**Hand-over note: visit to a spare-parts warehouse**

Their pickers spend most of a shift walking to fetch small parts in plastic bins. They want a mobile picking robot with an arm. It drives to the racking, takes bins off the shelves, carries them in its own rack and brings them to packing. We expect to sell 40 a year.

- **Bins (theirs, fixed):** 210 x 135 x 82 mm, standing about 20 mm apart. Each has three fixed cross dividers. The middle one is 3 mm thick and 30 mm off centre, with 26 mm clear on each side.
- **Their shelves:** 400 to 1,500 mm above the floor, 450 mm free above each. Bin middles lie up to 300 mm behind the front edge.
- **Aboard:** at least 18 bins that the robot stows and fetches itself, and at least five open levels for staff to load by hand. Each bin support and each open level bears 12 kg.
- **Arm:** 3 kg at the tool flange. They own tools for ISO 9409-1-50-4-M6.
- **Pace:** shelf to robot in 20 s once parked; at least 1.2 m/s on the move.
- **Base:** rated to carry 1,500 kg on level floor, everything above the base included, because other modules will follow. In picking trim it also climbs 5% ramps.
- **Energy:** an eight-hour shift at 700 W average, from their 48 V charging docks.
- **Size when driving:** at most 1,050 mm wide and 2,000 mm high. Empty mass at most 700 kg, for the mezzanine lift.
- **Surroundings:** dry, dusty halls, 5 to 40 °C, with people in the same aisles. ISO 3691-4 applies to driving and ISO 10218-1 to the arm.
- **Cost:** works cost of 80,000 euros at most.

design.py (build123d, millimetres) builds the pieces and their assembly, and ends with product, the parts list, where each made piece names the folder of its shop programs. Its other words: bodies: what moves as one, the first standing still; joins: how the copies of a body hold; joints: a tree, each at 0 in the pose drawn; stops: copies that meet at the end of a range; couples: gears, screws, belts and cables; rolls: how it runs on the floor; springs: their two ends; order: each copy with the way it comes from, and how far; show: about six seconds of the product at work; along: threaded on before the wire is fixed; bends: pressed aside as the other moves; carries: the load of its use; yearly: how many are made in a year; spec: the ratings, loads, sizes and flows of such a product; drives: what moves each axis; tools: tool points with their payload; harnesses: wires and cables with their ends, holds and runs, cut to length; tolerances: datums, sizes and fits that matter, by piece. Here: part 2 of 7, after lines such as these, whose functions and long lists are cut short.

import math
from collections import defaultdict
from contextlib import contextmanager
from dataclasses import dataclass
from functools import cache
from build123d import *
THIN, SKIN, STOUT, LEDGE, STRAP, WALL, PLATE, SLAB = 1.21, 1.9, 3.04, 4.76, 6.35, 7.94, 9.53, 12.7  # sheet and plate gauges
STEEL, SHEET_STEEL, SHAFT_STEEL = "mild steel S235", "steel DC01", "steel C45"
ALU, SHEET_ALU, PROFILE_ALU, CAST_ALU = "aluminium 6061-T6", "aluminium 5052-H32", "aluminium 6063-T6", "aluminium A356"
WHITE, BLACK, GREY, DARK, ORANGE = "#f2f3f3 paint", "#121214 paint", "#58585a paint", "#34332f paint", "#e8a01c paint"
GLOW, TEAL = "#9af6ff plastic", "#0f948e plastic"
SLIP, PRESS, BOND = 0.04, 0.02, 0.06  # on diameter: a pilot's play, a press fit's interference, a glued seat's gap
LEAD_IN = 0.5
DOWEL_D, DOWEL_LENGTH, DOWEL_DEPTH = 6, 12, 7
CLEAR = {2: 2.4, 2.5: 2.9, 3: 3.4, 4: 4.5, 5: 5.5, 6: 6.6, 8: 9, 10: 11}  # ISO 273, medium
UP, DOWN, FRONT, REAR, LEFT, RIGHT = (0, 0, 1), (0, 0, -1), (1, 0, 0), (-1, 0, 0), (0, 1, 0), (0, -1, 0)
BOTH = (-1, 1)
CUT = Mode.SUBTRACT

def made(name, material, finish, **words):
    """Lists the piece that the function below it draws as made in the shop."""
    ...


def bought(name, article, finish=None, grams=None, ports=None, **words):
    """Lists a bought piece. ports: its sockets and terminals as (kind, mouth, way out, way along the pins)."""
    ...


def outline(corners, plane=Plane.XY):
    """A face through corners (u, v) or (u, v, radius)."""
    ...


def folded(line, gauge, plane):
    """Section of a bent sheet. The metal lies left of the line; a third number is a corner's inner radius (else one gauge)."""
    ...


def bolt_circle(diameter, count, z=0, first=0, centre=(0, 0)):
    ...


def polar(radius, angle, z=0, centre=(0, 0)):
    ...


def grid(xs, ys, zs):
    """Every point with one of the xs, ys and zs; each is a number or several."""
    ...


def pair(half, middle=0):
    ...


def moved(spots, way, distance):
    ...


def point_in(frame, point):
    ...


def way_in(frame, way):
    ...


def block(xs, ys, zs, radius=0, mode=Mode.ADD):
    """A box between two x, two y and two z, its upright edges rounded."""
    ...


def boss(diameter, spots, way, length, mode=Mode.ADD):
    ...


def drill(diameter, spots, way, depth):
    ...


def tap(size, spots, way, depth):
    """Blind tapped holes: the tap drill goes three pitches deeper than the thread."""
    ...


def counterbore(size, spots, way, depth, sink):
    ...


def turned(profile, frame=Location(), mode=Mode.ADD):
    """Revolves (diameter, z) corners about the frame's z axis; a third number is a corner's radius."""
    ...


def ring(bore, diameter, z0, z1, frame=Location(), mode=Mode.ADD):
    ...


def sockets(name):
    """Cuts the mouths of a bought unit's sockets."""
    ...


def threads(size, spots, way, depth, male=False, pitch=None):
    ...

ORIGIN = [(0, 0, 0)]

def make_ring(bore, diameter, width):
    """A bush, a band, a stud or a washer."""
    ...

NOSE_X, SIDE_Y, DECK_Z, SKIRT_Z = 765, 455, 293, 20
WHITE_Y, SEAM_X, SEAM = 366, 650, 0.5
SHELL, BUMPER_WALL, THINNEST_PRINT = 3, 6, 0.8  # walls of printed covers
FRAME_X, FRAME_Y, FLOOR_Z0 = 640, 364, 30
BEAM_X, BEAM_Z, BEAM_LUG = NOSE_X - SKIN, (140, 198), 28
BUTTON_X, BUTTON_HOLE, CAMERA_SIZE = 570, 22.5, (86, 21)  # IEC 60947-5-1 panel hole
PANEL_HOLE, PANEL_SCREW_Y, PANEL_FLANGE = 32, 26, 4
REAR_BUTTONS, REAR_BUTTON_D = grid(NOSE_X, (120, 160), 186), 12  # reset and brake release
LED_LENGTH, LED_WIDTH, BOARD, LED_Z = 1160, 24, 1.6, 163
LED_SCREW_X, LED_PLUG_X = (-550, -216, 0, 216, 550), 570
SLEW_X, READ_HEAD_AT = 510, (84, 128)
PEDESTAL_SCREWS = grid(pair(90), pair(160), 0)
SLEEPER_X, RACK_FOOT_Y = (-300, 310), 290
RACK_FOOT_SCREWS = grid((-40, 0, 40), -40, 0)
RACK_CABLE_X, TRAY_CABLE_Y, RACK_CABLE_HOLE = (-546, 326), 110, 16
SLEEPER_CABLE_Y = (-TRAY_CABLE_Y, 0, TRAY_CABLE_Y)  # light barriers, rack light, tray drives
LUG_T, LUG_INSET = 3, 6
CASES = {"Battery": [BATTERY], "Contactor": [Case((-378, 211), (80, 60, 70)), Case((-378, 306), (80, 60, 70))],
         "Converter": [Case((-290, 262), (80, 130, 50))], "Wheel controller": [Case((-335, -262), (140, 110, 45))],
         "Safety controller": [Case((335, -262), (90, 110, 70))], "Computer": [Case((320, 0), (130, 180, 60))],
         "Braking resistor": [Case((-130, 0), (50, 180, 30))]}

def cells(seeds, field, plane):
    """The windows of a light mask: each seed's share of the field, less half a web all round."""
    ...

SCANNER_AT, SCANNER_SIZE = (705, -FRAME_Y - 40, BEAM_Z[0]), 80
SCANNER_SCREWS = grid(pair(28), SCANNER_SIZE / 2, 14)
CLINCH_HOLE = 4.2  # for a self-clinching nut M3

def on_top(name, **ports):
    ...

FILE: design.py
bought("Safety controller", "safety controller 24 V 5 W, two channels, PL e, CANopen Safety, with speed and position monitor for three encoders", "#e3c018 plastic", 500,
       on_top("Safety controller", right=("Micro-Fit 2x8", 25, -35), left=("Micro-Fit 2x8", 25, 30), coils=("Micro-Fit 2x4", -25, 36), supply=("Micro-Fit 2x2", 0, -20),
              right_speed=("Micro-Fit 2x3", -30, -16), torque_off=("Micro-Fit 2x2", -30, -40), left_speed=("Micro-Fit 2x3", -30, 8), buttons=("Micro-Fit 2x2", 0, -42),
              arm_bus=("Micro-Fit 2x1", 0, 0), trays=("Micro-Fit 2x2", 0, 20), slew=("Micro-Fit 2x3", 0, 42)))
bought("Computer", "fanless navigation and motion computer 24 V 60 W with inertial sensor, three CAN ports and dual-band WLAN radio for two aerials", "dark grey paint", 2400,
       on_top("Computer", supply=("Micro-Fit 2x2", 20, 72), right=("USB-C", -45, -70), left=("USB-C", -45, 70), display=("USB-C", 50, 60),
              front=("RJ45", 45, -70), rear=("RJ45", -45, 35), buses=("Micro-Fit 2x2", -10, 72), arm_bus=("Micro-Fit 2x1", -10, -72),
              front_aerial=("SMA", 45, 20), rear_aerial=("SMA", -30, -35)))
bought("Braking resistor", "braking resistor 0.8 ohm 200 W, 4 kJ pulse, aluminium case", "aluminium", 450,
       on_top("Braking resistor", line=("lead", 0, -75)))  # 3900 W at 56 V; a stop at peak torque gives back 3600 W and 750 J


def make_case(name):
    case = CASES[name][0]
    long, wide, high = case.size
    with BuildPart() as part:
        block(pair(long / 2), pair(wide / 2), (0, high), 4)
        block(pair(long / 2 - LUG_INSET), pair(wide / 2 + 17), (0, LUG_T), 4)
        drill(CLEAR[8 if name == "Battery" else 5], case.screws, UP, LUG_T)
        sockets(name)
    return part.part


@bought("Safety scanner", "safety laser scanner 275 degrees, four field sets, 24 V 6 W", "dark grey plastic", 800,
        {"io": ("Micro-Fit 2x4", (-6, SCANNER_SIZE / 2, 70), LEFT, FRONT), "data": ("RJ45", (-26, SCANNER_SIZE / 2, 70), LEFT, FRONT)},
        threads=threads(5, SCANNER_SCREWS, RIGHT, 9))
def make_safety_scanner():
    with BuildPart() as part:
        block(pair(SCANNER_SIZE / 2), pair(SCANNER_SIZE / 2), (0, 82), 5)
        turned([(0, 0), (64, 0), (54, -34, 3), (0, -34)])
        drill(5, SCANNER_SCREWS, RIGHT, 9)
        sockets("Safety scanner")
    return part.part


AERIAL_AT, AERIAL = (722, FRAME_Y, sum(BEAM_Z) / 2), (36, 12, 44)  # under the two plastic corners that have no scanner


@bought("Aerial", "dual-band WLAN aerial for metal surfaces, self-adhesive, with coax lead and SMA plug", "black plastic", 30,
        {"lead": ("lead", (0, AERIAL[1] / 2, AERIAL[2] / 2), UP, FRONT)})
def make_aerial():
    with BuildPart() as part:
        block(pair(AERIAL[0] / 2), (0, AERIAL[1]), pair(AERIAL[2] / 2), 2)
    return part.part


def panel_unit():
    block((0, PANEL_FLANGE), pair(PANEL_SCREW_Y + 7), pair(24))
    boss(PANEL_HOLE - 1, ORIGIN, REAR, 24)
    drill(CLEAR[4], grid(0, pair(PANEL_SCREW_Y), 0), FRONT, PANEL_FLANGE)


@bought("Isolator", "two-pole battery isolator switch 48 V 100 A", "#b3201a plastic", 180,
        {"line": ("ferrule", (-24, 0, 7), REAR, LEFT), "load": ("ferrule", (-24, 0, -7), REAR, LEFT)})
def make_isolator():
    with BuildPart() as part:
        panel_unit()
        block((PANEL_FLANGE, PANEL_FLANGE + 10), pair(5), pair(18), 2)
    return part.part


@bought("Charging contacts", "docking contact block 48 V 60 A, two poles", "black plastic", 150, {"line": ("ferrule", (-24, 0, 0), REAR, LEFT)})
def make_charging_contacts():
    with BuildPart() as part:
        panel_unit()
        for z in pair(11):
            block((PANEL_FLANGE, PANEL_FLANGE + 2), pair(18), pair(7, z))
    return part.part


bought("Rear button nut", f"ring nut M{REAR_BUTTON_D} x 0.75", "steel", 2, threads=threads(REAR_BUTTON_D, ORIGIN, UP, 3, pitch=0.75))


@bought("Rear button", f"push button {REAR_BUTTON_D} mm, one closing contact", "steel", 12, {"contacts": ("Micro-Fit 2x1", (0, 0, -22), DOWN, FRONT)},
        threads=threads(REAR_BUTTON_D, ORIGIN, DOWN, 22, True, 0.75))
def make_rear_button():
    with BuildPart() as part:
        turned([(0, -22), (REAR_BUTTON_D, -22), (REAR_BUTTON_D, 0), (17, 0), (15, 2), (9, 2), (9, 3.5), (0, 3.5)])
        sockets("Rear button")
    return part.part


TIE_MOUNT = (19, 5)


@bought("Tie mount", "adhesive cable tie mount 19 x 19", "black plastic", 1, material="PA6")
def make_tie_mount():
    side, height = TIE_MOUNT
    with BuildPart() as part:
        block(pair(side / 2), pair(side / 2), (0, 1.5), 2)
        block(pair(4.5), pair(2.5), (0, height))
        block(pair(2.2), pair(2.5), (1.5, height - 1.5), mode=CUT)
    return part.part


TIE_ANCHOR = (7, 3.2)


@bought("Tie anchor", "miniature cable tie mount 7 x 7, for bonding", "black plastic", 0.2, material="PA6")
def make_tie_anchor():
    side, height = TIE_ANCHOR
    with BuildPart() as part:
        block(pair(side / 2), pair(side / 2), (0, 1), 1)
        block(pair(2.5), pair(1.5), (0, height))
        block(pair(1.4), pair(1.5), (1, height - 1), mode=CUT)
    return part.part


STOP_BUTTON = "emergency stop button 22 mm, two opening contacts"
bought("Stop button nut", "ring nut M22 x 1", "black plastic", 4, threads=threads(22, ORIGIN, UP, 5, pitch=1))


@bought("Stop button", STOP_BUTTON, "#201416 plastic", 45, {"contacts": ("Micro-Fit 2x2", (0, 0, -22), DOWN, FRONT)},
        threads=threads(22, ORIGIN, DOWN, 22, True, 1))
def make_stop_button():
    with BuildPart() as part:
        turned([(0, -22), (22, -22), (22, 0), (40, 0), (38, 4), (31, 4), (31, 2), (28, 2), (28, 10, 5), (0, 10)])
        sockets("Stop button")
    return part.part


CAMERA_DEPTH = 14
CAMERA_SCREWS = grid(pair(30), 0, -CAMERA_DEPTH)


@bought("Side camera", "stereo depth camera, USB-C, 5 V 2 W", "#2c3850 plastic", 70, {"usb": ("USB-C", (0, 0, -CAMERA_DEPTH), DOWN, FRONT)}, threads=threads(3, CAMERA_SCREWS, UP, 6))
def make_side_camera():
    with BuildPart() as part:
        with BuildSketch():
            SlotOverall(CAMERA_SIZE[0] + 7, CAMERA_SIZE[1] + 7)
        extrude(amount=1.5)
        with BuildSketch():
            SlotOverall(*CAMERA_SIZE)
        extrude(amount=-CAMERA_DEPTH)
        drill(3, CAMERA_SCREWS, UP, 6)
        sockets("Side camera")
    return part.part


@made("Camera clamp", SHEET_STEEL, "zinc steel")
def make_camera_clamp():  # its legs stand inside the rail, and its screws draw the camera's bezel home
    with BuildPart() as part:
        channel(CAMERA_SIZE[0] / 2 + 4, THIN + CAMERA_DEPTH - SKIN, THIN, Plane.XZ, 10)
        block(pair(10), pair(6), (0, THIN), 3, CUT)
        drill(CLEAR[3], moved(CAMERA_SCREWS, UP, CAMERA_DEPTH), UP, THIN)
    return part.part


# ================================================================== RACK
# Its x is counted from the middle of the shelves.
RACK_X, SHELF_X, RACK_Y, RACK_TOP = -110, 425, 310, 1692
POST, SLEEPER, RUNNER, CROSS_TUBE = (34.925, 44.45), (76.2, 25.4), (34.925, 50.8), (34.925, 25.4)  # tube sections
TUBE_WALL, TUBE_R = 4, 6
RACK_Z = DECK_Z + WALL + SLEEPER[1]
RACK_HEIGHT = RACK_TOP - RACK_Z
POST_Y, POST_X = RACK_Y - SKIN - POST[1] / 2, SHELF_X + POST[0] / 2
PANEL_X, PANEL_EDGE_Y, PANEL_RETURN = SHELF_X + POST[0] + SKIN, 62, 16
PLINTH_Z, PLINTH_LIP = RACK_Z + RUNNER[1] + SKIN, RUNNER[1] + SKIN
LEVEL_PITCH, SHELF_LIP, TRAY_LEVELS = 115, 19, 5
LEVELS = [PLINTH_Z + LEVEL_PITCH * k for k in range(11)]
SHELF_SCREW_DROP, SHELF_PLAY, SHELF_SLOT = 12, 2, 8  # shims fill the play at each end: 4 in all, for +-3 of the welded frame and +-0.5 of the bends
STUD_Z = [RACK_HEIGHT / 2 + rise for rise in (-580, 0, 580)]  # from the post's foot
PLINTH_SCREWS = grid(pair(SHELF_X - 9), pair(POST_Y), 0)
SLEEPER_LENGTH, CROSS_LENGTH = 600, 2 * POST_Y - RUNNER[0]
CHANNEL_Y, CHANNEL_FOOT_Y, CHANNEL_DEPTH = 58, 80, 19
CHANNEL_SCREWS = grid(0, pair(70), pair(RACK_HEIGHT / 2 - CROSS_TUBE[1] / 2 - SKIN))
RACK_CELL_FIELD = (pair(48), pair(610))
RACK_CELLS = [(y, z - 590 + 400 * k) for k in range(3) for y, z in
              ((-26, 8), (26, 0), (0, 66), (-46, 72), (47, 60), (-24, 138), (25, 146), (-26, 212), (24, 204), (2, 272), (-47, 268), (46, 284), (-23, 338), (26, 348))]
TRAY_X, TRAY_WIDTH, TRAY_Y, TRAY_LIP, TRAY_SIDE, TRAY_PULL = 208, 386, 305, 19, 29, 400
TRAY_BACK_Y, TRAY_BACK = 170, 39
TRAY_Z, SLIDE_X, SLIDE_WIDTH, SLIDE_HEIGHT, SLIDE_Y, SLIDE_FOOT = 7, TRAY_WIDTH / 2, 9.5, 35, 300, (12, 4.5)  # the slides stand on edge beside the tray
SLIDE_Z = SLIDE_FOOT[1] + SLIDE_HEIGHT / 2
SLIDE_SCREW_X, SLIDE_SCREW_Y, TRAY_SCREW_Y = SLIDE_X - SLIDE_FOOT[0] / 2, (-260, 0, 260), (-260, 140)
# A light beam rises through a hole in each shut tray; any tray that is out breaks it
BARRIER_X, BARRIER_Y, BARRIER_HOLE, BARRIER = 40, -250, 13, (20, (-8, 32), 12)
BARRIER_SCREW_Y, BARRIER_TIE_X = (12, 26), (110, 170, 260, 360)
BARRIER_SCREWS = grid(pair(BARRIER_X), [BARRIER_Y + y for y in BARRIER_SCREW_Y], 0)
DIVIDER_HEIGHT, DIVIDER_END, DIVIDER_SCREW_Y = 32, 225, (-245, 150)
PROP_Y, PROP_TOP = (180, 200), LEVEL_PITCH - SKIN - 0.3
# Each tray is driven by a lead screw that lies between its two bins
LEAD_Z, LEAD_D, LEAD_PITCH, LEAD_NUT_D, LEAD_NUT_LENGTH, LEAD_NUT_FLANGE = 36, 10, 12, 16, 15, 5
GUIDE_D, GUIDE_WALL, GUIDE_Y = 12.7, 1, (-256, TRAY_BACK_Y - LEAD_NUT_LENGTH - 1)  # a tube on the tray carries the screw's free end
CRADLE_SCREW_Y, CRADLE_HALF, CRADLE_FOOT, CRADLE_JAW, CRADLE_GRIP, CRADLE_MOUTH = 13, 7, 3, 1.4, 0.2, 11.5
GUIDE_STOP, GUIDE_STOP_BORE, GUIDE_PLAY, GUIDE_SOCKET_FOOT = 1.5, 11, 0.4, 7  # the socket's foot passes between the bin pockets
# The tube is held at its ends, where the tray's flanges keep the floor from sagging
CRADLE_Y, GUIDE_SOCKET_Y = GUIDE_Y[1] - 1 - CRADLE_HALF, GUIDE_Y[0] - GUIDE_PLAY - GUIDE_STOP + CRADLE_HALF
GUIDE_SCREWS = moved(grid(0, (CRADLE_Y, GUIDE_SOCKET_Y), 0), RIGHT, CRADLE_SCREW_Y)
GUIDE_Z, GUIDE_OUTSIDE = LEAD_Z - TRAY_Z - THIN, GUIDE_D + 2 * CRADLE_JAW
STEPPER_Y, STEPPER, STEPPER_LENGTH, STEPPER_PILOT, STEPPER_PLUG_Y, STEPPER_MOUNT = 190, 42, 100, 22, 275, 6  # NEMA 17 face
STEPPER_SCREWS, LEAD_NUT_SCREWS = grid(pair(15.5), STEPPER_Y, pair(15.5, LEAD_Z)), grid(pair(13), TRAY_BACK_Y, LEAD_Z)
STEPPER_FOOT, STEPPER_FOOT_SCREWS = (48, 44), grid(pair(15), STEPPER_Y - 24, 0)
BIN, BIN_WALL, BIN_X, BIN_Y = (135, 210, 82), 2.5, 77.5, -178
BIN_DIVIDER, BIN_DIVIDER_Y, BIN_WELL, BIN_GRIP_Z = 3, 30, 28, 30  # the dividers have their size at the height of the grip
BIN_DRAFT = 0.6
POCKET_GAUGE, POCKET_HEIGHT, POCKET_ROOM, POCKET_FLARE = 0.61, 13, 1.2, 5
POCKET_PINS, POCKET_PIN_D = grid(0, pair(70), 0), 5.5  # for the pins of the welding jig


def tube(section, plane, length, wall=TUBE_WALL, radius=TUBE_R):
    with BuildSketch(plane) as ends:
        RectangleRounded(*section, radius)
        RectangleRounded(section[0] - 2 * wall, section[1] - 2 * wall, radius - wall, mode=CUT)
    extrude(ends.sketch, length)


@made("Rack foot", STEEL, BLACK)
def make_rack_foot():
    with BuildPart() as part:
        with BuildSketch():
            RectangleRounded(120, 110, 4)
        extrude(amount=WALL)
        drill(CLEAR[8], RACK_FOOT_SCREWS, UP, WALL)
    return part.part


@made("Rack sleeper", STEEL, BLACK)
def make_rack_sleeper():
    with BuildPart() as part:
        tube(SLEEPER, Plane.XZ.offset(-SLEEPER_LENGTH / 2), SLEEPER_LENGTH)
        drill(RACK_CABLE_HOLE, grid(RACK_CABLE_X[1] - SLEEPER_X[1], SLEEPER_CABLE_Y, SLEEPER[1] / 2), DOWN, SLEEPER[1])
    return part.part


@made("Rack runner", STEEL, GREY)
def make_rack_runner():
    with BuildPart() as part:
        tube(RUNNER, Plane.YZ.offset(-SHELF_X), 2 * SHELF_X)
        drill(4, grid(pair(PLINTH_SCREWS[-1][0]), 0, RUNNER[1] / 2), DOWN, TUBE_WALL)
    return part.part


@made("Rack cross tube", STEEL, GREY)
def make_rack_cross_tube():
    with BuildPart() as part:
        tube(CROSS_TUBE, Plane.XZ.offset(-CROSS_LENGTH / 2), CROSS_LENGTH)
        drill(4, grid(CROSS_TUBE[0] / 2, pair(CHANNEL_SCREWS[-1][1]), 0), REAR, TUBE_WALL)
    return part.part


@made("Rack post", STEEL, GREY)
def make_rack_post():
    with BuildPart() as part:
        tube(POST, Plane.XY, RACK_HEIGHT)
        drill(4, grid(-POST[0] / 2, 0, [z - SHELF_SCREW_DROP - RACK_Z for z in LEVELS[1:]]), FRONT, TUBE_WALL)
        drill(CLEAR[5], grid(-POST[0] / 2, 0, STUD_Z), FRONT, POST[0])
    return part.part


@made("Lifting plate", STEEL, GREY)
def make_lifting_plate():  # welded into each post's top; it takes an eye bolt DIN 580 M10
    with BuildPart() as part:
        block(*(pair(side / 2 - TUBE_WALL - 0.2) for side in POST), (-SLAB, 0), TUBE_R - TUBE_WALL)
        drill(10, ORIGIN, DOWN, SLAB)
    return part.part


def channel(half, lip, gauge, plane, half_length, flare=0):
    """A sheet with two lips: down from its top face at z = 0, or up from its underside if lip is positive."""
    line = [(-half - flare, lip), (-half, 0), (half, 0), (half + flare, lip)]
    extrude(folded(line if lip > 0 else line[::-1], gauge, plane.offset(-half_length)), 2 * half_length)


def tray_holes():
    drill(CLEAR[4], grid(pair(SLIDE_SCREW_X, -TRAY_X) + pair(SLIDE_SCREW_X, TRAY_X), SLIDE_SCREW_Y, 0) + grid(0, DIVIDER_SCREW_Y, 0), DOWN, SKIN)
    drill(BARRIER_HOLE, grid(pair(BARRIER_X), BARRIER_Y, 0), DOWN, SKIN)
    drill(CLEAR[4], [spot for x in pair(TRAY_X) for spot in moved(STEPPER_FOOT_SCREWS, FRONT, x)], DOWN, SKIN)


@made("Rack roof", SHEET_ALU, GREY)
def make_rack_roof():
    with BuildPart() as part:
        channel(RACK_Y, -PLINTH_LIP, SKIN, Plane.YZ, SHELF_X - SHELF_PLAY)
        drill(CLEAR[4], PLINTH_SCREWS, DOWN, SKIN)
    return part.part


@made("Rack plinth", SHEET_ALU, GREY)
def make_rack_plinth():
    with BuildPart() as part:
        add(make_rack_roof())
        tray_holes()
        drill(CLEAR[3], BARRIER_SCREWS, DOWN, SKIN)
    return part.part


def shelf_pan():
    relief = 2 * SKIN + 1
    channel(RACK_Y, -SHELF_LIP, SKIN, Plane.YZ, SHELF_X - SHELF_PLAY - relief)
    channel(SHELF_X - SHELF_PLAY, -SHELF_LIP, SKIN, Plane.XZ, RACK_Y - relief)
    with BuildSketch(Plane.YZ) as slots, Locations([(y, -SHELF_SCREW_DROP) for y in pair(POST_Y)]):
        SlotOverall(SHELF_SLOT, CLEAR[4])
    extrude(slots.sketch, SHELF_X, both=True, mode=CUT)


@made("Shelf", SHEET_ALU, GREY)
def make_shelf():
    with BuildPart() as part:
        shelf_pan()
        drill(CLEAR[3], BARRIER_SCREWS, DOWN, SKIN)
    return part.part


@made("Tray shelf", SHEET_ALU, GREY)
def make_tray_shelf():
    with BuildPart() as part:
        shelf_pan()
        tray_holes()
    return part.part


@bought("Shelf shim", f"pack of shim washers 4.3 x 12, leaves of 0.25 to 1, {SHELF_PLAY} nominal", "steel", 1.5)
def make_shelf_shim():
    return make_ring(4.3, 12, SHELF_PLAY)


for name in ("emitter", "receiver"):
    bought(f"Barrier {name}", f"single-beam safety light barrier 24 V, {name}, cascadable", "#e3c018 plastic", 20,
           {end: ("Micro-Fit 2x2", (out[0] * BARRIER[0] / 2, sum(BARRIER_SCREW_Y) / 2, -BARRIER[2] / 2), out, LEFT) for end, out in (("rear", REAR), ("front", FRONT))},
           threads=threads(3, grid(0, BARRIER_SCREW_Y, 0), DOWN, 8))

def make_barrier(name):
    wide, ys, high = BARRIER
    with BuildPart() as part:
        block(pair(wide / 2), ys, (-high, 0), 2)
        drill(6, [(0, 0, -1 if name == "Barrier emitter" else -high)], UP, 1)  # the lens
        drill(3, grid(0, BARRIER_SCREW_Y, 0), DOWN, 8)
        sockets(name)
    return part.part


@made("Tray", SHEET_STEEL, ORANGE)
def make_tray():
    relief, half = 2 * THIN + 1, TRAY_WIDTH / 2
    ends = [(-TRAY_Y, TRAY_LIP), (-TRAY_Y, 0), (TRAY_BACK_Y, 0), (TRAY_BACK_Y, TRAY_BACK)]
    sides = [(-half, TRAY_SIDE), (-half, 0), (half, 0), (half, TRAY_SIDE)]
    with BuildPart() as part:
        extrude(folded(ends, THIN, Plane.YZ.offset(relief - half)), TRAY_WIDTH - 2 * relief)
        extrude(folded(sides, THIN, Plane.XZ.offset(relief - TRAY_BACK_Y)), TRAY_Y + TRAY_BACK_Y - 2 * relief)
        open_slot(LEAD_NUT_D + 1, TRAY_BACK_Y, LEAD_Z - TRAY_Z, THIN)
        drill(CLEAR[3] + 0.5, moved(LEAD_NUT_SCREWS, DOWN, TRAY_Z), RIGHT, THIN)  # the nut finds its place on the screw before it is tightened
        drill(CLEAR[4], grid(-half, TRAY_SCREW_Y, SLIDE_Z - TRAY_Z), FRONT, TRAY_WIDTH)
        drill(BARRIER_HOLE, grid(pair(TRAY_X - BARRIER_X), BARRIER_Y, 0), UP, THIN)
        drill(CLINCH_HOLE, GUIDE_SCREWS, UP, THIN)
        for x in pair(BIN_X):
            drill(POCKET_PIN_D, moved(POCKET_PINS, (x, BIN_Y, 0), 1), UP, THIN)
    return part.part


def open_slot(width, y, z, gauge):
    """A slot in an upright wall, open at the top, that the tray's drive drops into."""
    half = width / 2
    extrude(outline([(-half, z + 40), (-half, z - half, half), (half, z - half, half), (half, z + 40)], Plane.XZ.offset(-y)), gauge, mode=CUT)


@made("Bin pocket", SHEET_STEEL, ORANGE)
def make_bin_pocket():  # spot welded to the tray; its flared sides lead a bin in from 6 off, and hold it within 1
    relief, (wide, long) = 2 * POCKET_GAUGE + 1, (size / 2 + POCKET_ROOM for size in BIN[:2])
    with BuildPart() as part:
        channel(long, POCKET_HEIGHT, POCKET_GAUGE, Plane.YZ, wide - relief, POCKET_FLARE)
        channel(wide, POCKET_HEIGHT, POCKET_GAUGE, Plane.XZ, long - relief, POCKET_FLARE)
        drill(POCKET_PIN_D, POCKET_PINS, UP, POCKET_GAUGE)
    return part.part


@made("Tray motor bracket", STEEL, "zinc steel")
def make_tray_motor_bracket():
    wide, long = STEPPER_FOOT
    with BuildPart() as part:
        extrude(folded([(STEPPER_Y - long, 0), (STEPPER_Y, 0), (STEPPER_Y, LEAD_Z + wide / 2)], STOUT, Plane.YZ.offset(-wide / 2)), wide)
        open_slot(STEPPER_PILOT + 0.3, STEPPER_Y, LEAD_Z, STOUT)
        drill(CLEAR[3], STEPPER_SCREWS, RIGHT, STOUT)
        drill(4, STEPPER_FOOT_SCREWS, UP, STOUT)
    return part.part


TRAY_DRIVE = "lead screw actuator: NEMA 17 stepper servo 48 V 40 W, 0.45 N m, screw 10 x 12 with flanged nut, CANopen drive, multiturn absolute encoder, spring-applied brake, rubber-bonded motor mount"
LEAD_AXIS = Pos(0, 0, LEAD_Z) * Rot(-90, 0, 0)


@bought("Tray motor", TRAY_DRIVE, "black paint", 650,
        {name: ("Micro-Fit 2x2", (out[0] * STEPPER / 2, STEPPER_PLUG_Y, LEAD_Z), out, LEFT) for name, out in (("rear", REAR), ("front", FRONT))})
def make_tray_motor():
    face = STEPPER_Y + STEPPER_MOUNT
    with BuildPart() as part:
        block(pair(STEPPER / 2), (face, face + STEPPER_LENGTH), pair(STEPPER / 2, LEAD_Z))
        chamfer(part.edges().filter_by(Axis.Y), 4)
        ring(0, STEPPER_PILOT, face - 2, face, LEAD_AXIS)
        ring(0, LEAD_D + 0.1, face - 2, STEPPER_Y + 45, LEAD_AXIS, CUT)
        sockets("Tray motor")
    return part.part


@bought("Tray motor mount", TRAY_DRIVE, "zinc steel", 25, threads=threads(3, STEPPER_SCREWS, LEFT, STEPPER_MOUNT))
def make_tray_motor_mount():  # two plates with rubber between them: the motor tilts into line with nut and guide, whatever the bracket's bend
    with BuildPart() as part:
        block(pair(STEPPER / 2), (STEPPER_Y, STEPPER_Y + STEPPER_MOUNT), pair(STEPPER / 2, LEAD_Z))
        chamfer(part.edges().filter_by(Axis.Y), 4)
        drill(STEPPER_PILOT, [(0, STEPPER_Y, LEAD_Z)], LEFT, STEPPER_MOUNT)
        drill(3, STEPPER_SCREWS, LEFT, STEPPER_MOUNT)
    return part.part


@made("Screw guide", "brass C260", "brass")
def make_screw_guide():
    with BuildPart() as part:
        ring(GUIDE_D - 2 * GUIDE_WALL, GUIDE_D, *GUIDE_Y)
    return part.part


def guide_stand(foot):
    """Foot, web and boss of what holds the guide."""
    block(pair(foot / 2), (-CRADLE_SCREW_Y - CRADLE_HALF, CRADLE_HALF), (0, CRADLE_FOOT), 2)
    block(pair(2), pair(CRADLE_HALF), (0, GUIDE_Z))
    boss(GUIDE_OUTSIDE, [(0, -CRADLE_HALF, GUIDE_Z)], LEFT, 2 * CRADLE_HALF)
    drill(CLEAR[3] + 0.5, [(0, -CRADLE_SCREW_Y, 0)], UP, CRADLE_FOOT)


@made("Guide cradle", "PA12", "black plastic")
def make_guide_cradle():  # screwed to the tray; the guide snaps into its jaws
    with BuildPart() as part:
        guide_stand(2 * CRADLE_HALF)
        drill(GUIDE_D - CRADLE_GRIP, [(0, -CRADLE_HALF, GUIDE_Z)], LEFT, 2 * CRADLE_HALF)
        block(pair(CRADLE_MOUTH / 2), pair(CRADLE_HALF), (GUIDE_Z, GUIDE_Z + GUIDE_OUTSIDE), mode=CUT)
        split(bisect_by=Plane.XY.offset(GUIDE_Z + 4), keep=Keep.BOTTOM)
    return part.part


@made("Guide socket", "PA12", "black plastic")
def make_guide_socket():  # pushed onto the guide's front end and screwed to the tray: the guide lies between its shoulder and the nut
    with BuildPart() as part:
        guide_stand(GUIDE_SOCKET_FOOT)
        drill(GUIDE_D + GUIDE_PLAY, [(0, CRADLE_HALF, GUIDE_Z)], RIGHT, 2 * CRADLE_HALF - GUIDE_STOP)
        drill(GUIDE_STOP_BORE, [(0, -CRADLE_HALF, GUIDE_Z)], LEFT, GUIDE_STOP)
    return part.part


@bought("Tray lead screw", TRAY_DRIVE, "blackened steel", 230)
def make_tray_lead_screw():
    with BuildPart() as part:
        ring(0, LEAD_D, TRAY_BACK_Y - LEAD_NUT_LENGTH - TRAY_PULL - 10, STEPPER_Y + 44.95, LEAD_AXIS)
    return part.part


@bought("Tray nut", TRAY_DRIVE, "bronze", 30, threads=threads(3, LEAD_NUT_SCREWS, LEFT, LEAD_NUT_FLANGE))
def make_tray_nut():
    ends = TRAY_BACK_Y - LEAD_NUT_LENGTH, TRAY_BACK_Y + LEAD_NUT_FLANGE
    with BuildPart() as part:
        block(pair(17), (TRAY_BACK_Y, ends[1]), pair(9, LEAD_Z))
        ring(0, LEAD_NUT_D, *ends, LEAD_AXIS)
        ring(0, LEAD_D + 0.1, *ends, LEAD_AXIS, CUT)
        drill(3, LEAD_NUT_SCREWS, LEFT, LEAD_NUT_FLANGE)
    return part.part


@made("Tray divider", PROFILE_ALU, "#8a8a8c paint")
def make_tray_divider():
    """Its two props carry the middle of the shelf above, and so lead the trays' load down to the frame."""
    def half(end):
        return [(end, 0, 0), (end, DIVIDER_HEIGHT, 3), (PROP_Y[1], DIVIDER_HEIGHT, 7), (PROP_Y[1], PROP_TOP, 3), (PROP_Y[0], PROP_TOP, 3), (PROP_Y[0], DIVIDER_HEIGHT, 7)]
    with BuildPart() as part:
        extrude(outline(half(DIVIDER_END) + [(-y, z, r) for y, z, r in half(TRAY_Y)[::-1]], Plane.YZ.offset(-PLATE / 2)), PLATE)
        tap(4, grid(0, DIVIDER_SCREW_Y, 0), UP, 8)
    return part.part


# Run out with 12 kg, a tray puts 38 N m on the tracks' ends; the slides' rating stands for 44
SLIDE, SLIDE_WEB, SLIDE_LUG_Y = "ball bearing drawer slide 600 x 35 x 9.5 with base-mounting flange, 400 travel, 45 kg a pair", 7, 250
for name, side in (("rear", -1), ("front", 1)):
    bought(f"Slide track {name}", SLIDE, "zinc steel", 420, threads=threads(4, grid(side * SLIDE_SCREW_X, SLIDE_SCREW_Y, 0), UP, SLIDE_FOOT[1]))


def make_slide_track(side):
    def out(*offsets):
        return [side * (SLIDE_X + offset) for offset in offsets]
    groove = list(zip(out(1, SLIDE_WEB, SLIDE_WEB, 1), (SLIDE_Z - 11, *pair(14, SLIDE_Z), SLIDE_Z + 11)))
    with BuildPart() as part:
        block(out(1, SLIDE_WIDTH), pair(SLIDE_Y), pair(SLIDE_HEIGHT / 2, SLIDE_Z))
        block(out(-SLIDE_FOOT[0], SLIDE_WIDTH), pair(SLIDE_Y), (0, SLIDE_FOOT[1]))
        extrude(outline(groove, Plane.XZ), SLIDE_Y, both=True, mode=CUT)
        block(out(SLIDE_WEB, SLIDE_WEB + 1.5), (SLIDE_LUG_Y - 10 - TRAY_PULL, SLIDE_LUG_Y), pair(2.5, SLIDE_Z), mode=CUT)
        drill(4, grid(side * SLIDE_SCREW_X, SLIDE_SCREW_Y, 0), UP, SLIDE_FOOT[1])
    return part.part


@bought("Slide runner", SLIDE, "zinc steel", 220, threads=threads(4, grid(0, TRAY_SCREW_Y, 0), FRONT, SLIDE_WEB - 0.1))
def make_slide_runner():
    half = [(0, 10.95), (1, 10.95), (SLIDE_WEB - 0.1, 13.9)]
    with BuildPart() as part:
        extrude(outline(half + [(x, -z) for x, z in half[::-1]], Plane.XZ), SLIDE_Y, both=True)
        block((SLIDE_WEB - 1, SLIDE_WEB + 1.3), (SLIDE_LUG_Y - 10, SLIDE_LUG_Y), pair(2))
        drill(4, grid(0, TRAY_SCREW_Y, 0), FRONT, SLIDE_WEB)
    return part.part


@bought("Bin", "small parts bin 210 x 135 x 82 with three fixed dividers", TEAL, 280, material="PP", prop=True)
def make_bin():
    """It is gripped by its middle divider. The outer two keep the goods out of the fingers' way"""
    wide, long, high = BIN
    slope = math.tan(math.radians(BIN_DRAFT))
    opening = (high - BIN_GRIP_Z) * slope

    def drafted(half, ys, floor, radius, mode):
        """From the rim down to a floor."""
        plans = [[(x * (half - inset), y, radius) for x, y in ((-1, min(ys) + inset), (1, min(ys) + inset), (1, max(ys) - inset), (-1, max(ys) - inset))] for inset in (0, (high - floor) * slope)]
        loft([outline(plan, Plane.XY.offset(z)) for plan, z in zip(plans, (high, floor))], ruled=True, mode=mode)
    with BuildPart() as part:
        drafted(wide / 2, pair(long / 2), 0, 3.5, Mode.ADD)
        for side in BOTH:
            near, far, beyond = (BIN_DIVIDER_Y + side * y for y in (BIN_DIVIDER / 2 - opening, BIN_WELL + opening, BIN_WELL + BIN_WALL - opening))
            for ys in ((near, far), (beyond, side * (long / 2 - BIN_WALL))):
                drafted(wide / 2 - BIN_WALL, ys, BIN_WALL, 1.5, CUT)
    return part.part


@made("Rack panel", SHEET_ALU, WHITE)
def make_rack_panel():
    line = [(SHELF_X, -RACK_Y), (PANEL_X, -RACK_Y, TUBE_R), (PANEL_X, -PANEL_EDGE_Y), (PANEL_X - PANEL_RETURN, -PANEL_EDGE_Y)]
    with BuildPart() as part:
        extrude(folded(line, SKIN, Plane.XY.offset(-RACK_HEIGHT / 2)), RACK_HEIGHT)
        drill(4, grid(PANEL_X, -POST_Y, [z - RACK_HEIGHT / 2 for z in STUD_Z]), REAR, SKIN)
    return part.part


STUD_LENGTH = 45
bought("Panel stud", f"STUD M4x{STUD_LENGTH}", WHITE)
bought("Panel nut", "ISO10511 M4")


@bought("Clinch nut", "CLINCH M3")
def make_clinch_nut():
    with BuildPart() as part:
        turned([(3, -0.9), (CLINCH_HOLE, -0.9), (CLINCH_HOLE, 0), (6.3, 0), (6.3, 1.5), (3, 1.5)])
    return part.part


@made("Light back plate", SHEET_ALU, "#0c4a52 paint")
def make_light_back_plate():
    with BuildPart() as part:
        block((0, SKIN), pair(CHANNEL_FOOT_Y), pair(RACK_HEIGHT / 2))
        drill(CLEAR[4], CHANNEL_SCREWS, FRONT, SKIN)
        drill(CLINCH_HOLE, grid(0, 0, LED_SCREW_X), FRONT, SKIN)
        drill(40, [(0, 0, -LED_LENGTH / 2 - 23)], FRONT, SKIN)  # fingers reach the light's plug before the rack is lifted off
    return part.part


@made("Light channel", SHEET_STEEL, BLACK)
def make_light_channel():
    half = [(THIN, -CHANNEL_FOOT_Y), (THIN, -CHANNEL_Y), (CHANNEL_DEPTH, -CHANNEL_Y)]
    with BuildPart() as part:
        extrude(folded(half + [(x, -y) for x, y in half[::-1]], THIN, Plane.XY.offset(-RACK_HEIGHT / 2)), RACK_HEIGHT)
        extrude(list(cells(RACK_CELLS, RACK_CELL_FIELD, Plane.YZ.offset(CHANNEL_DEPTH))), -THIN, mode=CUT)
        drill(CLEAR[4], CHANNEL_SCREWS, FRONT, THIN)
    return part.part


# ================================================================== SLEW UNIT AND LIFT COLUMN
# x is counted from the slew axis toward the arm, z from the floor.
SLEW_POSE, SLEW_RANGE, SLEW_RATIO = 8, 99, 121  # the controller ends the range 12 mm short of the rack
PEDESTAL, DRUM_D, DRUM_BORE, DRUM_HEIGHT = (240, 420, 19), 240, 190.5, 52
DRUM_Z = DECK_Z + PEDESTAL[2]
RING_Z, RING_BORE, RING_SPLIT, RING_WIDTH, RING_INNER_CIRCLE, RING_OUTER_CIRCLE = DRUM_Z + DRUM_HEIGHT, 115, 178, 28, 139, 217  # crossed roller ring RU178
TABLE_Z, TABLE_D, TABLE_HEIGHT, TABLE_CIRCLE, SLEW_BORE = RING_Z + RING_WIDTH, 203, 40, 180, 40
SWING_Z = TABLE_Z + TABLE_HEIGHT
REDUCER_D, REDUCER_HEIGHT, REDUCER_CIRCLE, REDUCER_OUT_CIRCLE, REDUCER_FACE, REDUCER_PILOT = 186, 46, 168, 80, 58, 50
TABLE_PILOT, SLEW_SHIM = (56, 3), 0.61
DRUM_DOWELS, TABLE_DOWELS = bolt_circle(RING_OUTER_CIRCLE, 2), bolt_circle(TABLE_CIRCLE, 2)
DRUM_PORT = Rot(0, 0, -52) * Pos(DRUM_D / 2, 0, 16) * Rot(0, 90, 0)
SLEW_MOTOR_AT = (0, -62)
SERVO, SERVO_LENGTH, SERVO_PILOT, SERVO_CIRCLE, SERVO_SHAFT = 60, 150, 50, 70, 14  # 60 mm servo face
READ_HEAD = (34, 34, 68)
SLEW_SCALE = (290, 320, 0.3)
READ_HEAD_SCREWS = [(-10, 10, 0), (10, -10, 0)]

COLUMN_X, COLUMN_Y, COLUMN_TOP = (150, 315), 78 + SKIN, 1692
FOOT_Z0, FOOT_Z, HOOD_Z, COVER_EDGE_X = SWING_Z + SLAB, 478, 1607, 292
SLOT_X, SLOT_Z = (221, 256), (518, 1556)
COVER_SCREW_X, COVER_SCREW_Z = (169, 279), (495, 861, 1228, 1594)
DOME_D, DOME_Z, DOME_SLOPE, DOME_EDGE, DOME_BLEND = 332, 610, 9, 50, 40
FORM_DRAFT, FORM_TRIM, CEMENT = 2, 8, 0.15  # the housing is two formed halves, cemented together, and the foot has a cover of its own
FIN_X, FIN_LEAN, FIN_TOP, FIN_CROWN, FIN_EDGE = 11, 20, 910, 56, 16  # the swept back: where it meets the dome's height, its lean, its top and two radii
FIN_SCREWS = [(77, 656), (136, 656), (130, 850), (146, 850), (136, 878), (146, 878)]
FOOT_SCREW_X, FOOT_SCREW_Z, FOOT_Y, HOOD_Y = (188, 267), 460, COLUMN_Y - SHELL, COLUMN_Y - SKIN - SEAM

# Spine, guides and screw drive
SPINE_X, SPINE_Y, SPINE_WALL, SPINE_TOP = 160, 45, 6, 1610
GULLET_X, GULLET_Y, WING_X, WING_Y, RAIL_X = 225, 28, 273, 56, 285
SPINE_SCREWS = grid((SPINE_X + 10, GULLET_X - 10), pair(SPINE_Y - 10), 0)
SPINE_DOWELS, RAIL_SHOULDER = grid((WING_X + RAIL_X) / 2, pair(36), 0), 3
RAIL_Y, RAIL, RAIL_Z, RAIL_LENGTH, RAIL_PITCH = 42, (17.5, 20), 484, 1120, 60  # size 20 profile rail
RAIL_SCREW_Z = list(range(20, RAIL_LENGTH, RAIL_PITCH))
BLOCK_HEIGHT, BLOCK_WIDTH, BLOCK_LENGTH, BLOCK_Z = 30, 44, 77, 61.5
BLOCK_SCREWS = grid(BLOCK_HEIGHT, pair(16), pair(18))
SCREW_X, SCREW_D, SCREW_LEAD, JOURNAL, SCREW_END = 258, 25, 10, 15, 10
SCREW_STEP = (20, 5)  # at each end of the thread: a shoulder that bears on the bearing's inner ring only
NUT_D, NUT_LENGTH, NUT_FLANGE, NUT_FLANGE_D, NUT_FLATS, NUT_CIRCLE, NUT_HALF = 40, 64, 10, 62, 48, 51, 20
NUT_SCREWS = [polar(NUT_CIRCLE / 2, angle) for angle in (-45, 0, 45, 135, 180, 225)]  # DIN 69051 flange, hole pattern 1
BELT_CENTRES, PULLEY_D, BELT_WIDTH, BELT_Z = 160, 38.2, 15, 449  # 24 teeth of 5 mm pitch, belt 440
LIFT_MOTOR_X, BELT_POCKET, BELT_POCKET_Z, BELT_WINDOW_X, BELT_TAKE_UP = SCREW_X - BELT_CENTRES, 52, 467, (205, 290), 1.5
PULLEY_SET_SCREW_Z = BELT_Z + BELT_WIDTH + 6
PULLEY_RELIEF_D, PULLEY_RELIEF = 48, 1.5  # in the pocket's roof: the screw hangs from its head, and its pulley rises and falls with its length
BELT_COVER_SCREWS = grid(sum(BELT_WINDOW_X) / 2, pair(BELT_POCKET / 2 + 10), 0)
MOTOR_PLATE, MOTOR_PLATE_SCREWS = (102, 66), grid(pair(39), pair(16), 0)
FOOT_BEARING, HEAD_BEARING = (15, 32, 9), (15, 35, 22)  # 6002; two 7202 back to back
HEAD_T, RETAINER_HEIGHT, RETAINER_CIRCLE, LIFT_BRAKE_D, LIFT_BRAKE_HEIGHT = 25, 14, 52, 62, 22
HEAD_Z = SPINE_TOP + HEAD_T
FOOT_BOLTS = grid((205, 250), pair(62), 0)
BRACE_X, BRACE_Z, HOUSING_X = SPINE_X - WALL, (640, 888), SPINE_X - SEAM
BRACE_SCREWS = grid(BRACE_X, pair(SPINE_Y - 8), (660, 750, 840))
BACK_SCREWS = grid(SPINE_X, pair(SPINE_Y - 9), (940, 1570))
SPINE_INLET_Z, SPINE_OUTLET, SWITCH_Z = 720, ((SPINE_X + GULLET_X) / 2, 1110), (514, 1575)
SPINE_INLET_D, SPINE_OUTLET_D, SIGNAL_OUTLET_Z = 25, 14, 780
BUFFERS, BUFFER = grid(303, pair(59), 0), (10, 14)
HOOD_SCREWS = grid(COLUMN_X[0], pair(55), SPINE_TOP + HEAD_T / 2)
HEAD_CABLE_X = SPINE_OUTLET[0]
SPINE_TIES = {"spine foot": 620, "spine middle": 860, "spine upper": 1180, "spine head": 1490}

LIFT_Z, LIFT_CLEAR = 1018, BUFFER[1] + BLOCK_Z + BLOCK_LENGTH / 2
LIFT_RANGE = (FOOT_Z + LIFT_CLEAR - LIFT_Z, SPINE_TOP - LIFT_CLEAR - LIFT_Z)
CARRIAGE_X, CARRIAGE_T, CARRIAGE_Y, CARRIAGE_HALF = RAIL_X + BLOCK_HEIGHT, 18, 76.2, 100
WEDGE_X = CARRIAGE_X + CARRIAGE_T
WEDGE_SIDE = 2 * CARRIAGE_HALF - SLAB * math.sqrt(2)  # the legs of the cheeks, under the slope plate
CHEEK_Y = CARRIAGE_Y - PLATE / 2
CHEEK_SCREW_Z, SLOPE_SCREW_X, SOLE_SCREW_X = (-75, -35, 45), (-85, 85), (25, 125)
ARM_FOOT_X = 93  # from the carriage's face to the middle of the arm's foot
SLOPE = Pos(ARM_FOOT_X, 0, CARRIAGE_HALF - ARM_FOOT_X) * Rot(0, 45, 0)
ARM_FOOT_CIRCLE = 111
ARM_FOOT_DOWEL = [(ARM_FOOT_CIRCLE / 2 - 6, 0, 0)]
BRACKET_SCREWS = grid(0, pair(14), pair(10))
SADDLE_X, SADDLE_HALF, SADDLE_Y = (162, 352), 33.5, (-COLUMN_Y - 15, -COLUMN_Y - 3)
SADDLE_LID_SCREWS = grid((236, 286), SADDLE_Y[0], pair(22))
SADDLE_SCREWS = grid(CARRIAGE_X + CARRIAGE_T / 2, SADDLE_Y[0], pair(22))
WEDGE_CABLE_X = 343
CHAIN_X, CHAIN_Y, CHAIN, CHAIN_LOOP_Z, CHAIN_TOP, CHAIN_PITCH = (184, 240), -62, (19, 24), 762, (1050, LIFT_Z - 30), 20
BEACON_X, BEACON_SCREWS, HOOD_ROOF = 240, grid(0, pair(16), 0), 6


# ------------------------------------------------------------------ slew unit
@made("Pedestal plate", ALU, WHITE)
def make_pedestal_plate():
    long, wide, thick = PEDESTAL
    with BuildPart() as part:
        with BuildSketch():
            RectangleRounded(long, wide, 3)
            Circle(REDUCER_PILOT / 2, mode=CUT)
            with Locations(SLEW_MOTOR_AT):
                RectangleRounded(SERVO + 4, SERVO + 4, 7, mode=CUT)
        extrude(amount=thick)
        drill(11, [(*READ_HEAD_AT, 0)], UP, thick)
        drill(10, PEDESTAL_SCREWS, UP, thick)
        drill(DOWEL_D, moved(DRUM_DOWELS, UP, thick), DOWN, DOWEL_DEPTH)
        tap(4, moved(READ_HEAD_SCREWS, (*READ_HEAD_AT, thick), 1), DOWN, 9)
        drill(8, bolt_circle(RING_OUTER_CIRCLE, 12, first=15) + bolt_circle(REDUCER_CIRCLE, 6), UP, thick)
    return part.part


@made("Slew drum", ALU, DARK)
def make_slew_drum():
    with BuildPart() as part:
        ring(DRUM_BORE, DRUM_D, 0, DRUM_HEIGHT)
        chamfer(part.edges().filter_by(GeomType.CIRCLE), 1)
        drill(CLEAR[8], bolt_circle(RING_OUTER_CIRCLE, 12, first=15), UP, DRUM_HEIGHT)
        drill(DOWEL_D + 0.2, DRUM_DOWELS, UP, DRUM_HEIGHT)  # the drum is only a spacer: the turntable's pilot centres the ring
        drill(8, [point_in(DRUM_PORT, (0, 0, 0))], way_in(DRUM_PORT, DOWN), (DRUM_D - DRUM_BORE) / 2 + 1)
    return part.part


bought("Drum plug", "ISO4026 M8x8", "blackened steel")
RING_SINK = 8
SLEW_RING = "sealed crossed roller bearing RU178, 115 x 240 x 28"


@bought("Slew bearing outer ring", SLEW_RING, DARK, 4200)
def make_slew_bearing_outer_ring():
    with BuildPart() as part:
        turned([(RING_SPLIT, 0), (DRUM_D, 0, 1), (DRUM_D, RING_WIDTH, 1), (RING_SPLIT, RING_WIDTH), (RING_SPLIT, 20), (RING_SPLIT + 12, 14), (RING_SPLIT, 8)])
        counterbore(8, bolt_circle(RING_OUTER_CIRCLE, 12, RING_WIDTH, 15), DOWN, RING_WIDTH, RING_SINK)
    return part.part


@bought("Slew bearing inner ring", SLEW_RING, "steel", 2600, threads=threads(8, bolt_circle(RING_INNER_CIRCLE, 12, first=15), UP, RING_WIDTH))
def make_slew_bearing_inner_ring():
    race = RING_SPLIT - 0.1
    with BuildPart() as part:
        turned([(RING_BORE, 0), (race, 0), (race, 8), (race + 12, 14), (race, 20), (race, RING_WIDTH), (RING_BORE, RING_WIDTH)])
        drill(8, bolt_circle(RING_INNER_CIRCLE, 12, first=15), UP, RING_WIDTH)
    return part.part


SLEW_REDUCER = "hollow cycloidal reducer 121:1, 265 N m, offset input"
SLEW_MOTOR_SCREWS = bolt_circle(SERVO_CIRCLE, 4, 0, 45, SLEW_MOTOR_AT)


@bought("Slew reducer case", SLEW_REDUCER, "blackened steel", 6000, threads=threads(5, SLEW_MOTOR_SCREWS, UP, 12))
def make_slew_reducer_case():
    with BuildPart() as part:
        turned([(SLEW_BORE + 4, -4), (REDUCER_PILOT - SLIP, -4), (REDUCER_PILOT - SLIP, 0), (REDUCER_D, 0), (REDUCER_D, REDUCER_HEIGHT),
                (110, REDUCER_HEIGHT), (110, 33), (SLEW_BORE + 4, 33)])
        drill(SERVO_PILOT, [(*SLEW_MOTOR_AT, 0)], UP, 4)
        drill(26, [(*SLEW_MOTOR_AT, 0)], UP, 33)
        drill(5, SLEW_MOTOR_SCREWS, UP, 12)
        counterbore(8, bolt_circle(REDUCER_CIRCLE, 6, REDUCER_HEIGHT), DOWN, REDUCER_HEIGHT, 11)
    return part.part


@bought("Slew reducer output", SLEW_REDUCER, "steel", 2200, threads=threads(8, bolt_circle(REDUCER_OUT_CIRCLE, 6, REDUCER_FACE), DOWN, 16))
def make_slew_reducer_output():
    with BuildPart() as part:
        turned([(SLEW_BORE, -4), (SLEW_BORE + 3.6, -4), (SLEW_BORE + 3.6, 33.1), (109.9, 33.1), (109.9, REDUCER_FACE), (SLEW_BORE, REDUCER_FACE)])
        drill(8, bolt_circle(REDUCER_OUT_CIRCLE, 6, REDUCER_FACE), DOWN, 16)
        drill(TABLE_PILOT[0], [(0, 0, REDUCER_FACE)], DOWN, TABLE_PILOT[1])
    return part.part


KEYS = {SERVO_SHAFT: (5, 2), SCREW_END: (3, 1.2)}  # DIN 6885: width, height over the shaft


def key(shaft, z0, z1):
    wide, proud = KEYS[shaft]
    block((0, shaft / 2 + proud), pair(wide / 2 - 0.01), (z0, z1))


def keyed_bore(shaft, z0, z1):
    wide, proud = KEYS[shaft]
    drill(shaft, [(0, 0, z0)], UP, z1 - z0)
    block((0, shaft / 2 + proud + 0.2), pair(wide / 2), (z0, z1), mode=CUT)


@bought("Slew reducer input", SLEW_REDUCER, "steel", 90)
def make_slew_reducer_input():
    with BuildPart() as part:
        ring(0, 25.9, 6, 32.9)
        keyed_bore(SERVO_SHAFT, 6, 31)
    return part.part


SERVO_MOTOR, SERVO_FLANGE = "integrated servo motor 48 V 400 W, 1.27 N m, with drive, 24 V logic input, multiturn absolute encoder and brake 1.5 N m", 8


@bought("Servo motor", SERVO_MOTOR, "black paint", 1870,
        {name: (kind, (x, y, -SERVO_LENGTH), DOWN, LEFT) for name, kind, x, y in
         (("power", "Mega-Fit 2x1", -19, -6), ("in", "Micro-Fit 2x2", -8, 14), ("out", "Micro-Fit 2x2", 8, 18), ("io", "Micro-Fit 2x6", 8, -14))})
def make_servo_motor():
    with BuildPart() as part:
        block(pair(SERVO / 2), pair(SERVO / 2), (-SERVO_LENGTH, 0), 4)
        boss(SERVO_PILOT - SLIP, ORIGIN, UP, 3)
        drill(SERVO_SHAFT + 0.1, [(0, 0, 3)], DOWN, 83)
        drill(CLEAR[5], bolt_circle(SERVO_CIRCLE, 4, 0, 45), DOWN, SERVO_FLANGE)
        for x, y, _ in grid(BOTH, BOTH, 0):
            block((19 * x, SERVO / 2 * x), (19 * y, SERVO / 2 * y), (-SERVO_LENGTH, -SERVO_FLANGE), mode=CUT)
        sockets("Servo motor")
    return part.part


@bought("Servo shaft", SERVO_MOTOR, "steel", 130)
def make_servo_shaft():
    with BuildPart() as part:
        ring(0, SERVO_SHAFT + PRESS, -79.95, 30)
        key(SERVO_SHAFT, 10, 30)
    return part.part


TABLE_SPIGOT = TABLE_Z - DRUM_Z - REDUCER_FACE - SLEW_SHIM


@made("Slew shim", "stainless steel 304", "steel")
def make_slew_shim():
    """It is matched to the measured gap, so that the ring and the reducer's own bearing do not press on each other."""
    with BuildPart() as part:
        ring(TABLE_PILOT[0] + 1, 108, 0, SLEW_SHIM)
        drill(CLEAR[8], bolt_circle(REDUCER_OUT_CIRCLE, 6), UP, SLEW_SHIM)
    return part.part


@made("Turntable", ALU, DARK)
def make_turntable():
    spigot, pilot, tip = RING_BORE - SLIP, TABLE_PILOT[0] - SLIP, -TABLE_SPIGOT - TABLE_PILOT[1]
    with BuildPart() as part:
        turned([(SLEW_BORE, tip), (pilot - 2 * LEAD_IN, tip), (pilot, tip + LEAD_IN), (pilot, -TABLE_SPIGOT),
                (spigot - 2, -TABLE_SPIGOT), (spigot, 1 - TABLE_SPIGOT), (spigot, 0), (RING_SPLIT - 8, 0), (RING_SPLIT - 6, 1),
                (TABLE_D, 1), (TABLE_D, TABLE_HEIGHT), (SLEW_BORE, TABLE_HEIGHT)])
        counterbore(8, bolt_circle(RING_INNER_CIRCLE, 12, TABLE_HEIGHT, 15), DOWN, TABLE_HEIGHT, 10)
        counterbore(8, bolt_circle(REDUCER_OUT_CIRCLE, 6, TABLE_HEIGHT), DOWN, TABLE_HEIGHT + TABLE_SPIGOT, 25)
        tap(10, bolt_circle(TABLE_CIRCLE, 6, TABLE_HEIGHT, 30), DOWN, 20)
        drill(DOWEL_D, moved(TABLE_DOWELS, UP, TABLE_HEIGHT), DOWN, DOWEL_DEPTH)
    return part.part


@bought("Slew encoder", "absolute optical safety encoder read head 24 V, SIL 2, SSI, reads upward at 50 mm", "#6c6c6e paint", 120, {"lead": ("lead", (0, 0, 0), DOWN, FRONT)})
def make_slew_encoder():
    with BuildPart() as part:
        block(pair(READ_HEAD[0] / 2), pair(READ_HEAD[1] / 2), (0, READ_HEAD[2]), 2)
        counterbore(4, moved(READ_HEAD_SCREWS, UP, READ_HEAD[2]), DOWN, READ_HEAD[2], 26)
    return part.part


bought("Slew scale", "self-adhesive position code ring 290 x 320", "white plastic", 6)


@made("Swing plate", STEEL, WHITE)
def make_swing_plate():
    with BuildPart() as part:
        boss(DOME_D - 2 * SHELL - 2, ORIGIN, UP, SLAB)
        block((0, COLUMN_X[1] - SHELL - 1), pair(FOOT_Y - 0.4), (0, SLAB), 8)
        drill(SLEW_BORE + 10, ORIGIN, UP, SLAB)
        drill(CLEAR[10], bolt_circle(TABLE_CIRCLE, 6, 0, 30), UP, SLAB)
        drill(DOWEL_D, TABLE_DOWELS, UP, SLAB)
        drill(8, FOOT_BOLTS, UP, SLAB)
        block(BELT_WINDOW_X, pair(BELT_POCKET / 2), (0, SLAB), 12, CUT)
        drill(4, BELT_COVER_SCREWS, UP, SLAB)
    return part.part


@made("Belt cover", SHEET_ALU, WHITE)
def make_belt_cover():
    with BuildPart() as part:
        block((BELT_WINDOW_X[0] - 7, BELT_WINDOW_X[1] + 7), pair(BELT_POCKET / 2 + 18), (-SKIN, 0), 6)
        drill(CLEAR[4], BELT_COVER_SCREWS, DOWN, SKIN)
    return part.part


@made("Gusset", STEEL, WHITE)
def make_gusset():
    corners = [(30, FOOT_Z0), (BRACE_X, FOOT_Z0), (BRACE_X, BRACE_Z[1]), (130, BRACE_Z[1], 30), (30, 610, 30)]
    with BuildPart() as part:
        extrude(outline(corners, Plane.XZ.offset(-LEDGE / 2)), LEDGE)
        drill(4, [(x, -LEDGE / 2, z) for x, z in FIN_SCREWS], LEFT, LEDGE)
    return part.part


@made("Brace plate", STEEL, WHITE)
def make_brace_plate():
    with BuildPart() as part:
        block((BRACE_X, SPINE_X), pair(FOOT_Y - 0.2), BRACE_Z)
        drill(CLEAR[8], BRACE_SCREWS, FRONT, WALL)
        drill(40, [(BRACE_X, 0, SPINE_INLET_Z)], FRONT, WALL)
    return part.part

def dome_body(inset, low):
    """The round housing; its crown rises toward the column."""
    with BuildPart() as dome:
        turned([(0, low), (DOME_D - 2 * inset, low), (DOME_D - 2 * inset, FIN_TOP), (0, FIN_TOP)], Rot(0, 0, 90))
        split(bisect_by=Plane(Pos(0, 0, DOME_Z - inset) * Rot(FORM_DRAFT, -DOME_SLOPE, 0)), keep=Keep.BOTTOM)
        fillet(dome.faces().sort_by(Axis.Z)[-1].edges(), DOME_EDGE - inset)
    return dome.part


def fin_body(inset, low):
    """The fin sweeps out of the crown and up to the column, whose side its flank continues."""
    lean, flank = math.radians(FIN_LEAN), Plane.XZ.offset(COLUMN_Y - inset)
    front, top = HOUSING_X + FIN_EDGE + 2 * FORM_TRIM, FIN_TOP - COLUMN_Y * math.tan(math.radians(FORM_DRAFT))
    heel, crown = (FIN_X + (z - DOME_Z) * math.tan(lean) for z in (low, top))
    side = [(heel, low), (front, low), (front, top, 1.2 * FIN_EDGE), (crown, top, FIN_CROWN)]
    with BuildPart() as fin:
        with BuildSketch(flank):
            add(outline(side))
            if inset:
                offset(amount=-inset)
        extrude(amount=-DOME_D / 2)
        draft([face for face in fin.faces().filter_by(GeomType.PLANE) if abs(face.normal_at().Y) < 0.5], flank, FORM_DRAFT)
        fillet(fin.faces().sort_by(Axis.Y)[0].edges().sort_by(Axis.Z)[1:], FIN_EDGE - inset)
    return fin.part


def swept_body(inset):
    """The right half, untrimmed. One hollow blend runs round the dome: from the fin's back, along its flank and down to the foot."""
    skirt = SWING_Z - 2 * FORM_TRIM
    bodies = dome_body(inset, TABLE_Z), fin_body(inset, TABLE_Z)
    with BuildPart() as body:
        add(bodies)
        split(bisect_by=Plane(Pos(0, 0, skirt) * Rot(-FORM_DRAFT, 0, 0)))
        split(bisect_by=Plane.XZ)
        fillet([edge for edge in body.edges() if all(one.shell().distance_to(edge @ 0.5) < 0.01 for one in bodies)], DOME_BLEND + inset)
    return body.part


@made("Swept housing right", "ABS", WHITE)
def make_swept_housing_right():
    with BuildPart() as part:
        add(swept_body(0))
        add(swept_body(SHELL), mode=CUT)
        split(bisect_by=Plane.YZ.offset(HOUSING_X), keep=Keep.BOTTOM)
        split(bisect_by=Plane.XY.offset(SWING_Z))
        split(bisect_by=Plane.XZ.offset(CEMENT / 2))
        drill(CLEAR[4], [(x, -COLUMN_Y, z) for x, z in FIN_SCREWS], LEFT, SHELL)
    return part.part


@made("Swept housing left", "ABS", WHITE)
def make_swept_housing_left():
    with BuildPart() as part:
        mirror(make_swept_housing_right(), Plane.XZ)
    return part.part


# ------------------------------------------------------------------ column
def spine_section(stock=0):
    """Corners of the extrusion's outline and of its void. The right rail lies against a shoulder; stock: what is milled off it and off both seats."""
    seat, shoulder = RAIL_X + stock, RAIL_Y + RAIL[1] / 2 - stock
    flank = [(SPINE_X, SPINE_Y), (GULLET_X, SPINE_Y), (GULLET_X + 7, GULLET_Y + 10), (WING_X, GULLET_Y + 10), (WING_X, WING_Y)]
    lip, gullet = [(RAIL_X + RAIL_SHOULDER, WING_Y), (RAIL_X + RAIL_SHOULDER, shoulder), (seat, shoulder)], [(seat, GULLET_Y), (GULLET_X, GULLET_Y)]
    x0, x1, y, corner = SPINE_X + SPINE_WALL, GULLET_X - SPINE_WALL, SPINE_Y - SPINE_WALL, 18
    void = [(x0, y - corner), (x0 + corner, y), (x1 - corner, y), (x1, y - corner)]
    return [left + [(x, -y) for x, y in right[::-1]] for left, right in ((flank + [(seat, WING_Y)] + gullet, flank + lip + gullet), (void, void))]


SWITCH_SCREWS = grid(0, 0, pair(9))
CHAIN_SCREWS = grid(CHAIN_X[0], -SPINE_Y, (CHAIN_TOP[0] + 22, CHAIN_TOP[0] + 35))


@made("Spine", PROFILE_ALU, "#2a2a2b paint")
def make_spine():
    skin, void = spine_section()
    with BuildPart() as part:
        extrude(outline(skin, Plane.XY.offset(FOOT_Z)), SPINE_TOP - FOOT_Z)
        extrude(outline(void, Plane.XY.offset(FOOT_Z)), SPINE_TOP - FOOT_Z, mode=CUT)
        for z, way in ((FOOT_Z, UP), (SPINE_TOP, DOWN)):
            tap(8, moved(SPINE_SCREWS, UP, z), way, 18)
            drill(DOWEL_D, moved(SPINE_DOWELS, UP, z), way, DOWEL_DEPTH)
        drill(5, grid(RAIL_X, pair(RAIL_Y), [RAIL_Z + z for z in RAIL_SCREW_Z]), REAR, RAIL_X - WING_X)
        tap(8, moved(BRACE_SCREWS, FRONT, WALL), FRONT, 13)
        tap(4, BACK_SCREWS, FRONT, 8)
        for side in BOTH:
            tap(4, cover_feet(side), (0, -side, 0), 7)
        tap(3, [(COVER_SCREW_X[1], WING_Y, z + dz) for z in SWITCH_Z for _, _, dz in SWITCH_SCREWS], RIGHT, 7)
        drill(4, CHAIN_SCREWS, LEFT, 2 * SPINE_WALL)
        drill(SPINE_INLET_D, [(SPINE_X, 0, SPINE_INLET_Z)], FRONT, SPINE_WALL)
        drill(SPINE_OUTLET_D, [(SPINE_OUTLET[0], -SPINE_Y, SPINE_OUTLET[1])], LEFT, SPINE_WALL)
        drill(SPINE_OUTLET_D, [(SPINE_OUTLET[0], SPINE_Y, SIGNAL_OUTLET_Z)], RIGHT, SPINE_WALL)
    return part.part


def cover_feet(side):
    """Where the side cover's standoffs stand: four on the spine's box, then four on its wing."""
    rear_z = (COVER_SCREW_Z[0] + 16, *COVER_SCREW_Z[1:3], COVER_SCREW_Z[3] - 16)  # clear of the end bolts
    return grid(COVER_SCREW_X[0], side * SPINE_Y, rear_z) + grid(COVER_SCREW_X[1], side * WING_Y, COVER_SCREW_Z)


@made("Motor plate", STEEL, "zinc steel")
def make_motor_plate():  # slides on the foot block to tension the belt
    with BuildPart() as part:
        with BuildSketch():
            RectangleRounded(*MOTOR_PLATE, 6)
            Circle(SERVO_PILOT / 2 + 0.15, mode=CUT)
            with Locations(*MOTOR_PLATE_SCREWS):
                SlotCenterToCenter(2 * BELT_TAKE_UP, CLEAR[6], mode=CUT)
        extrude(amount=STRAP)
        drill(5, bolt_circle(SERVO_CIRCLE, 4, 0, 45), UP, STRAP)
    return part.part
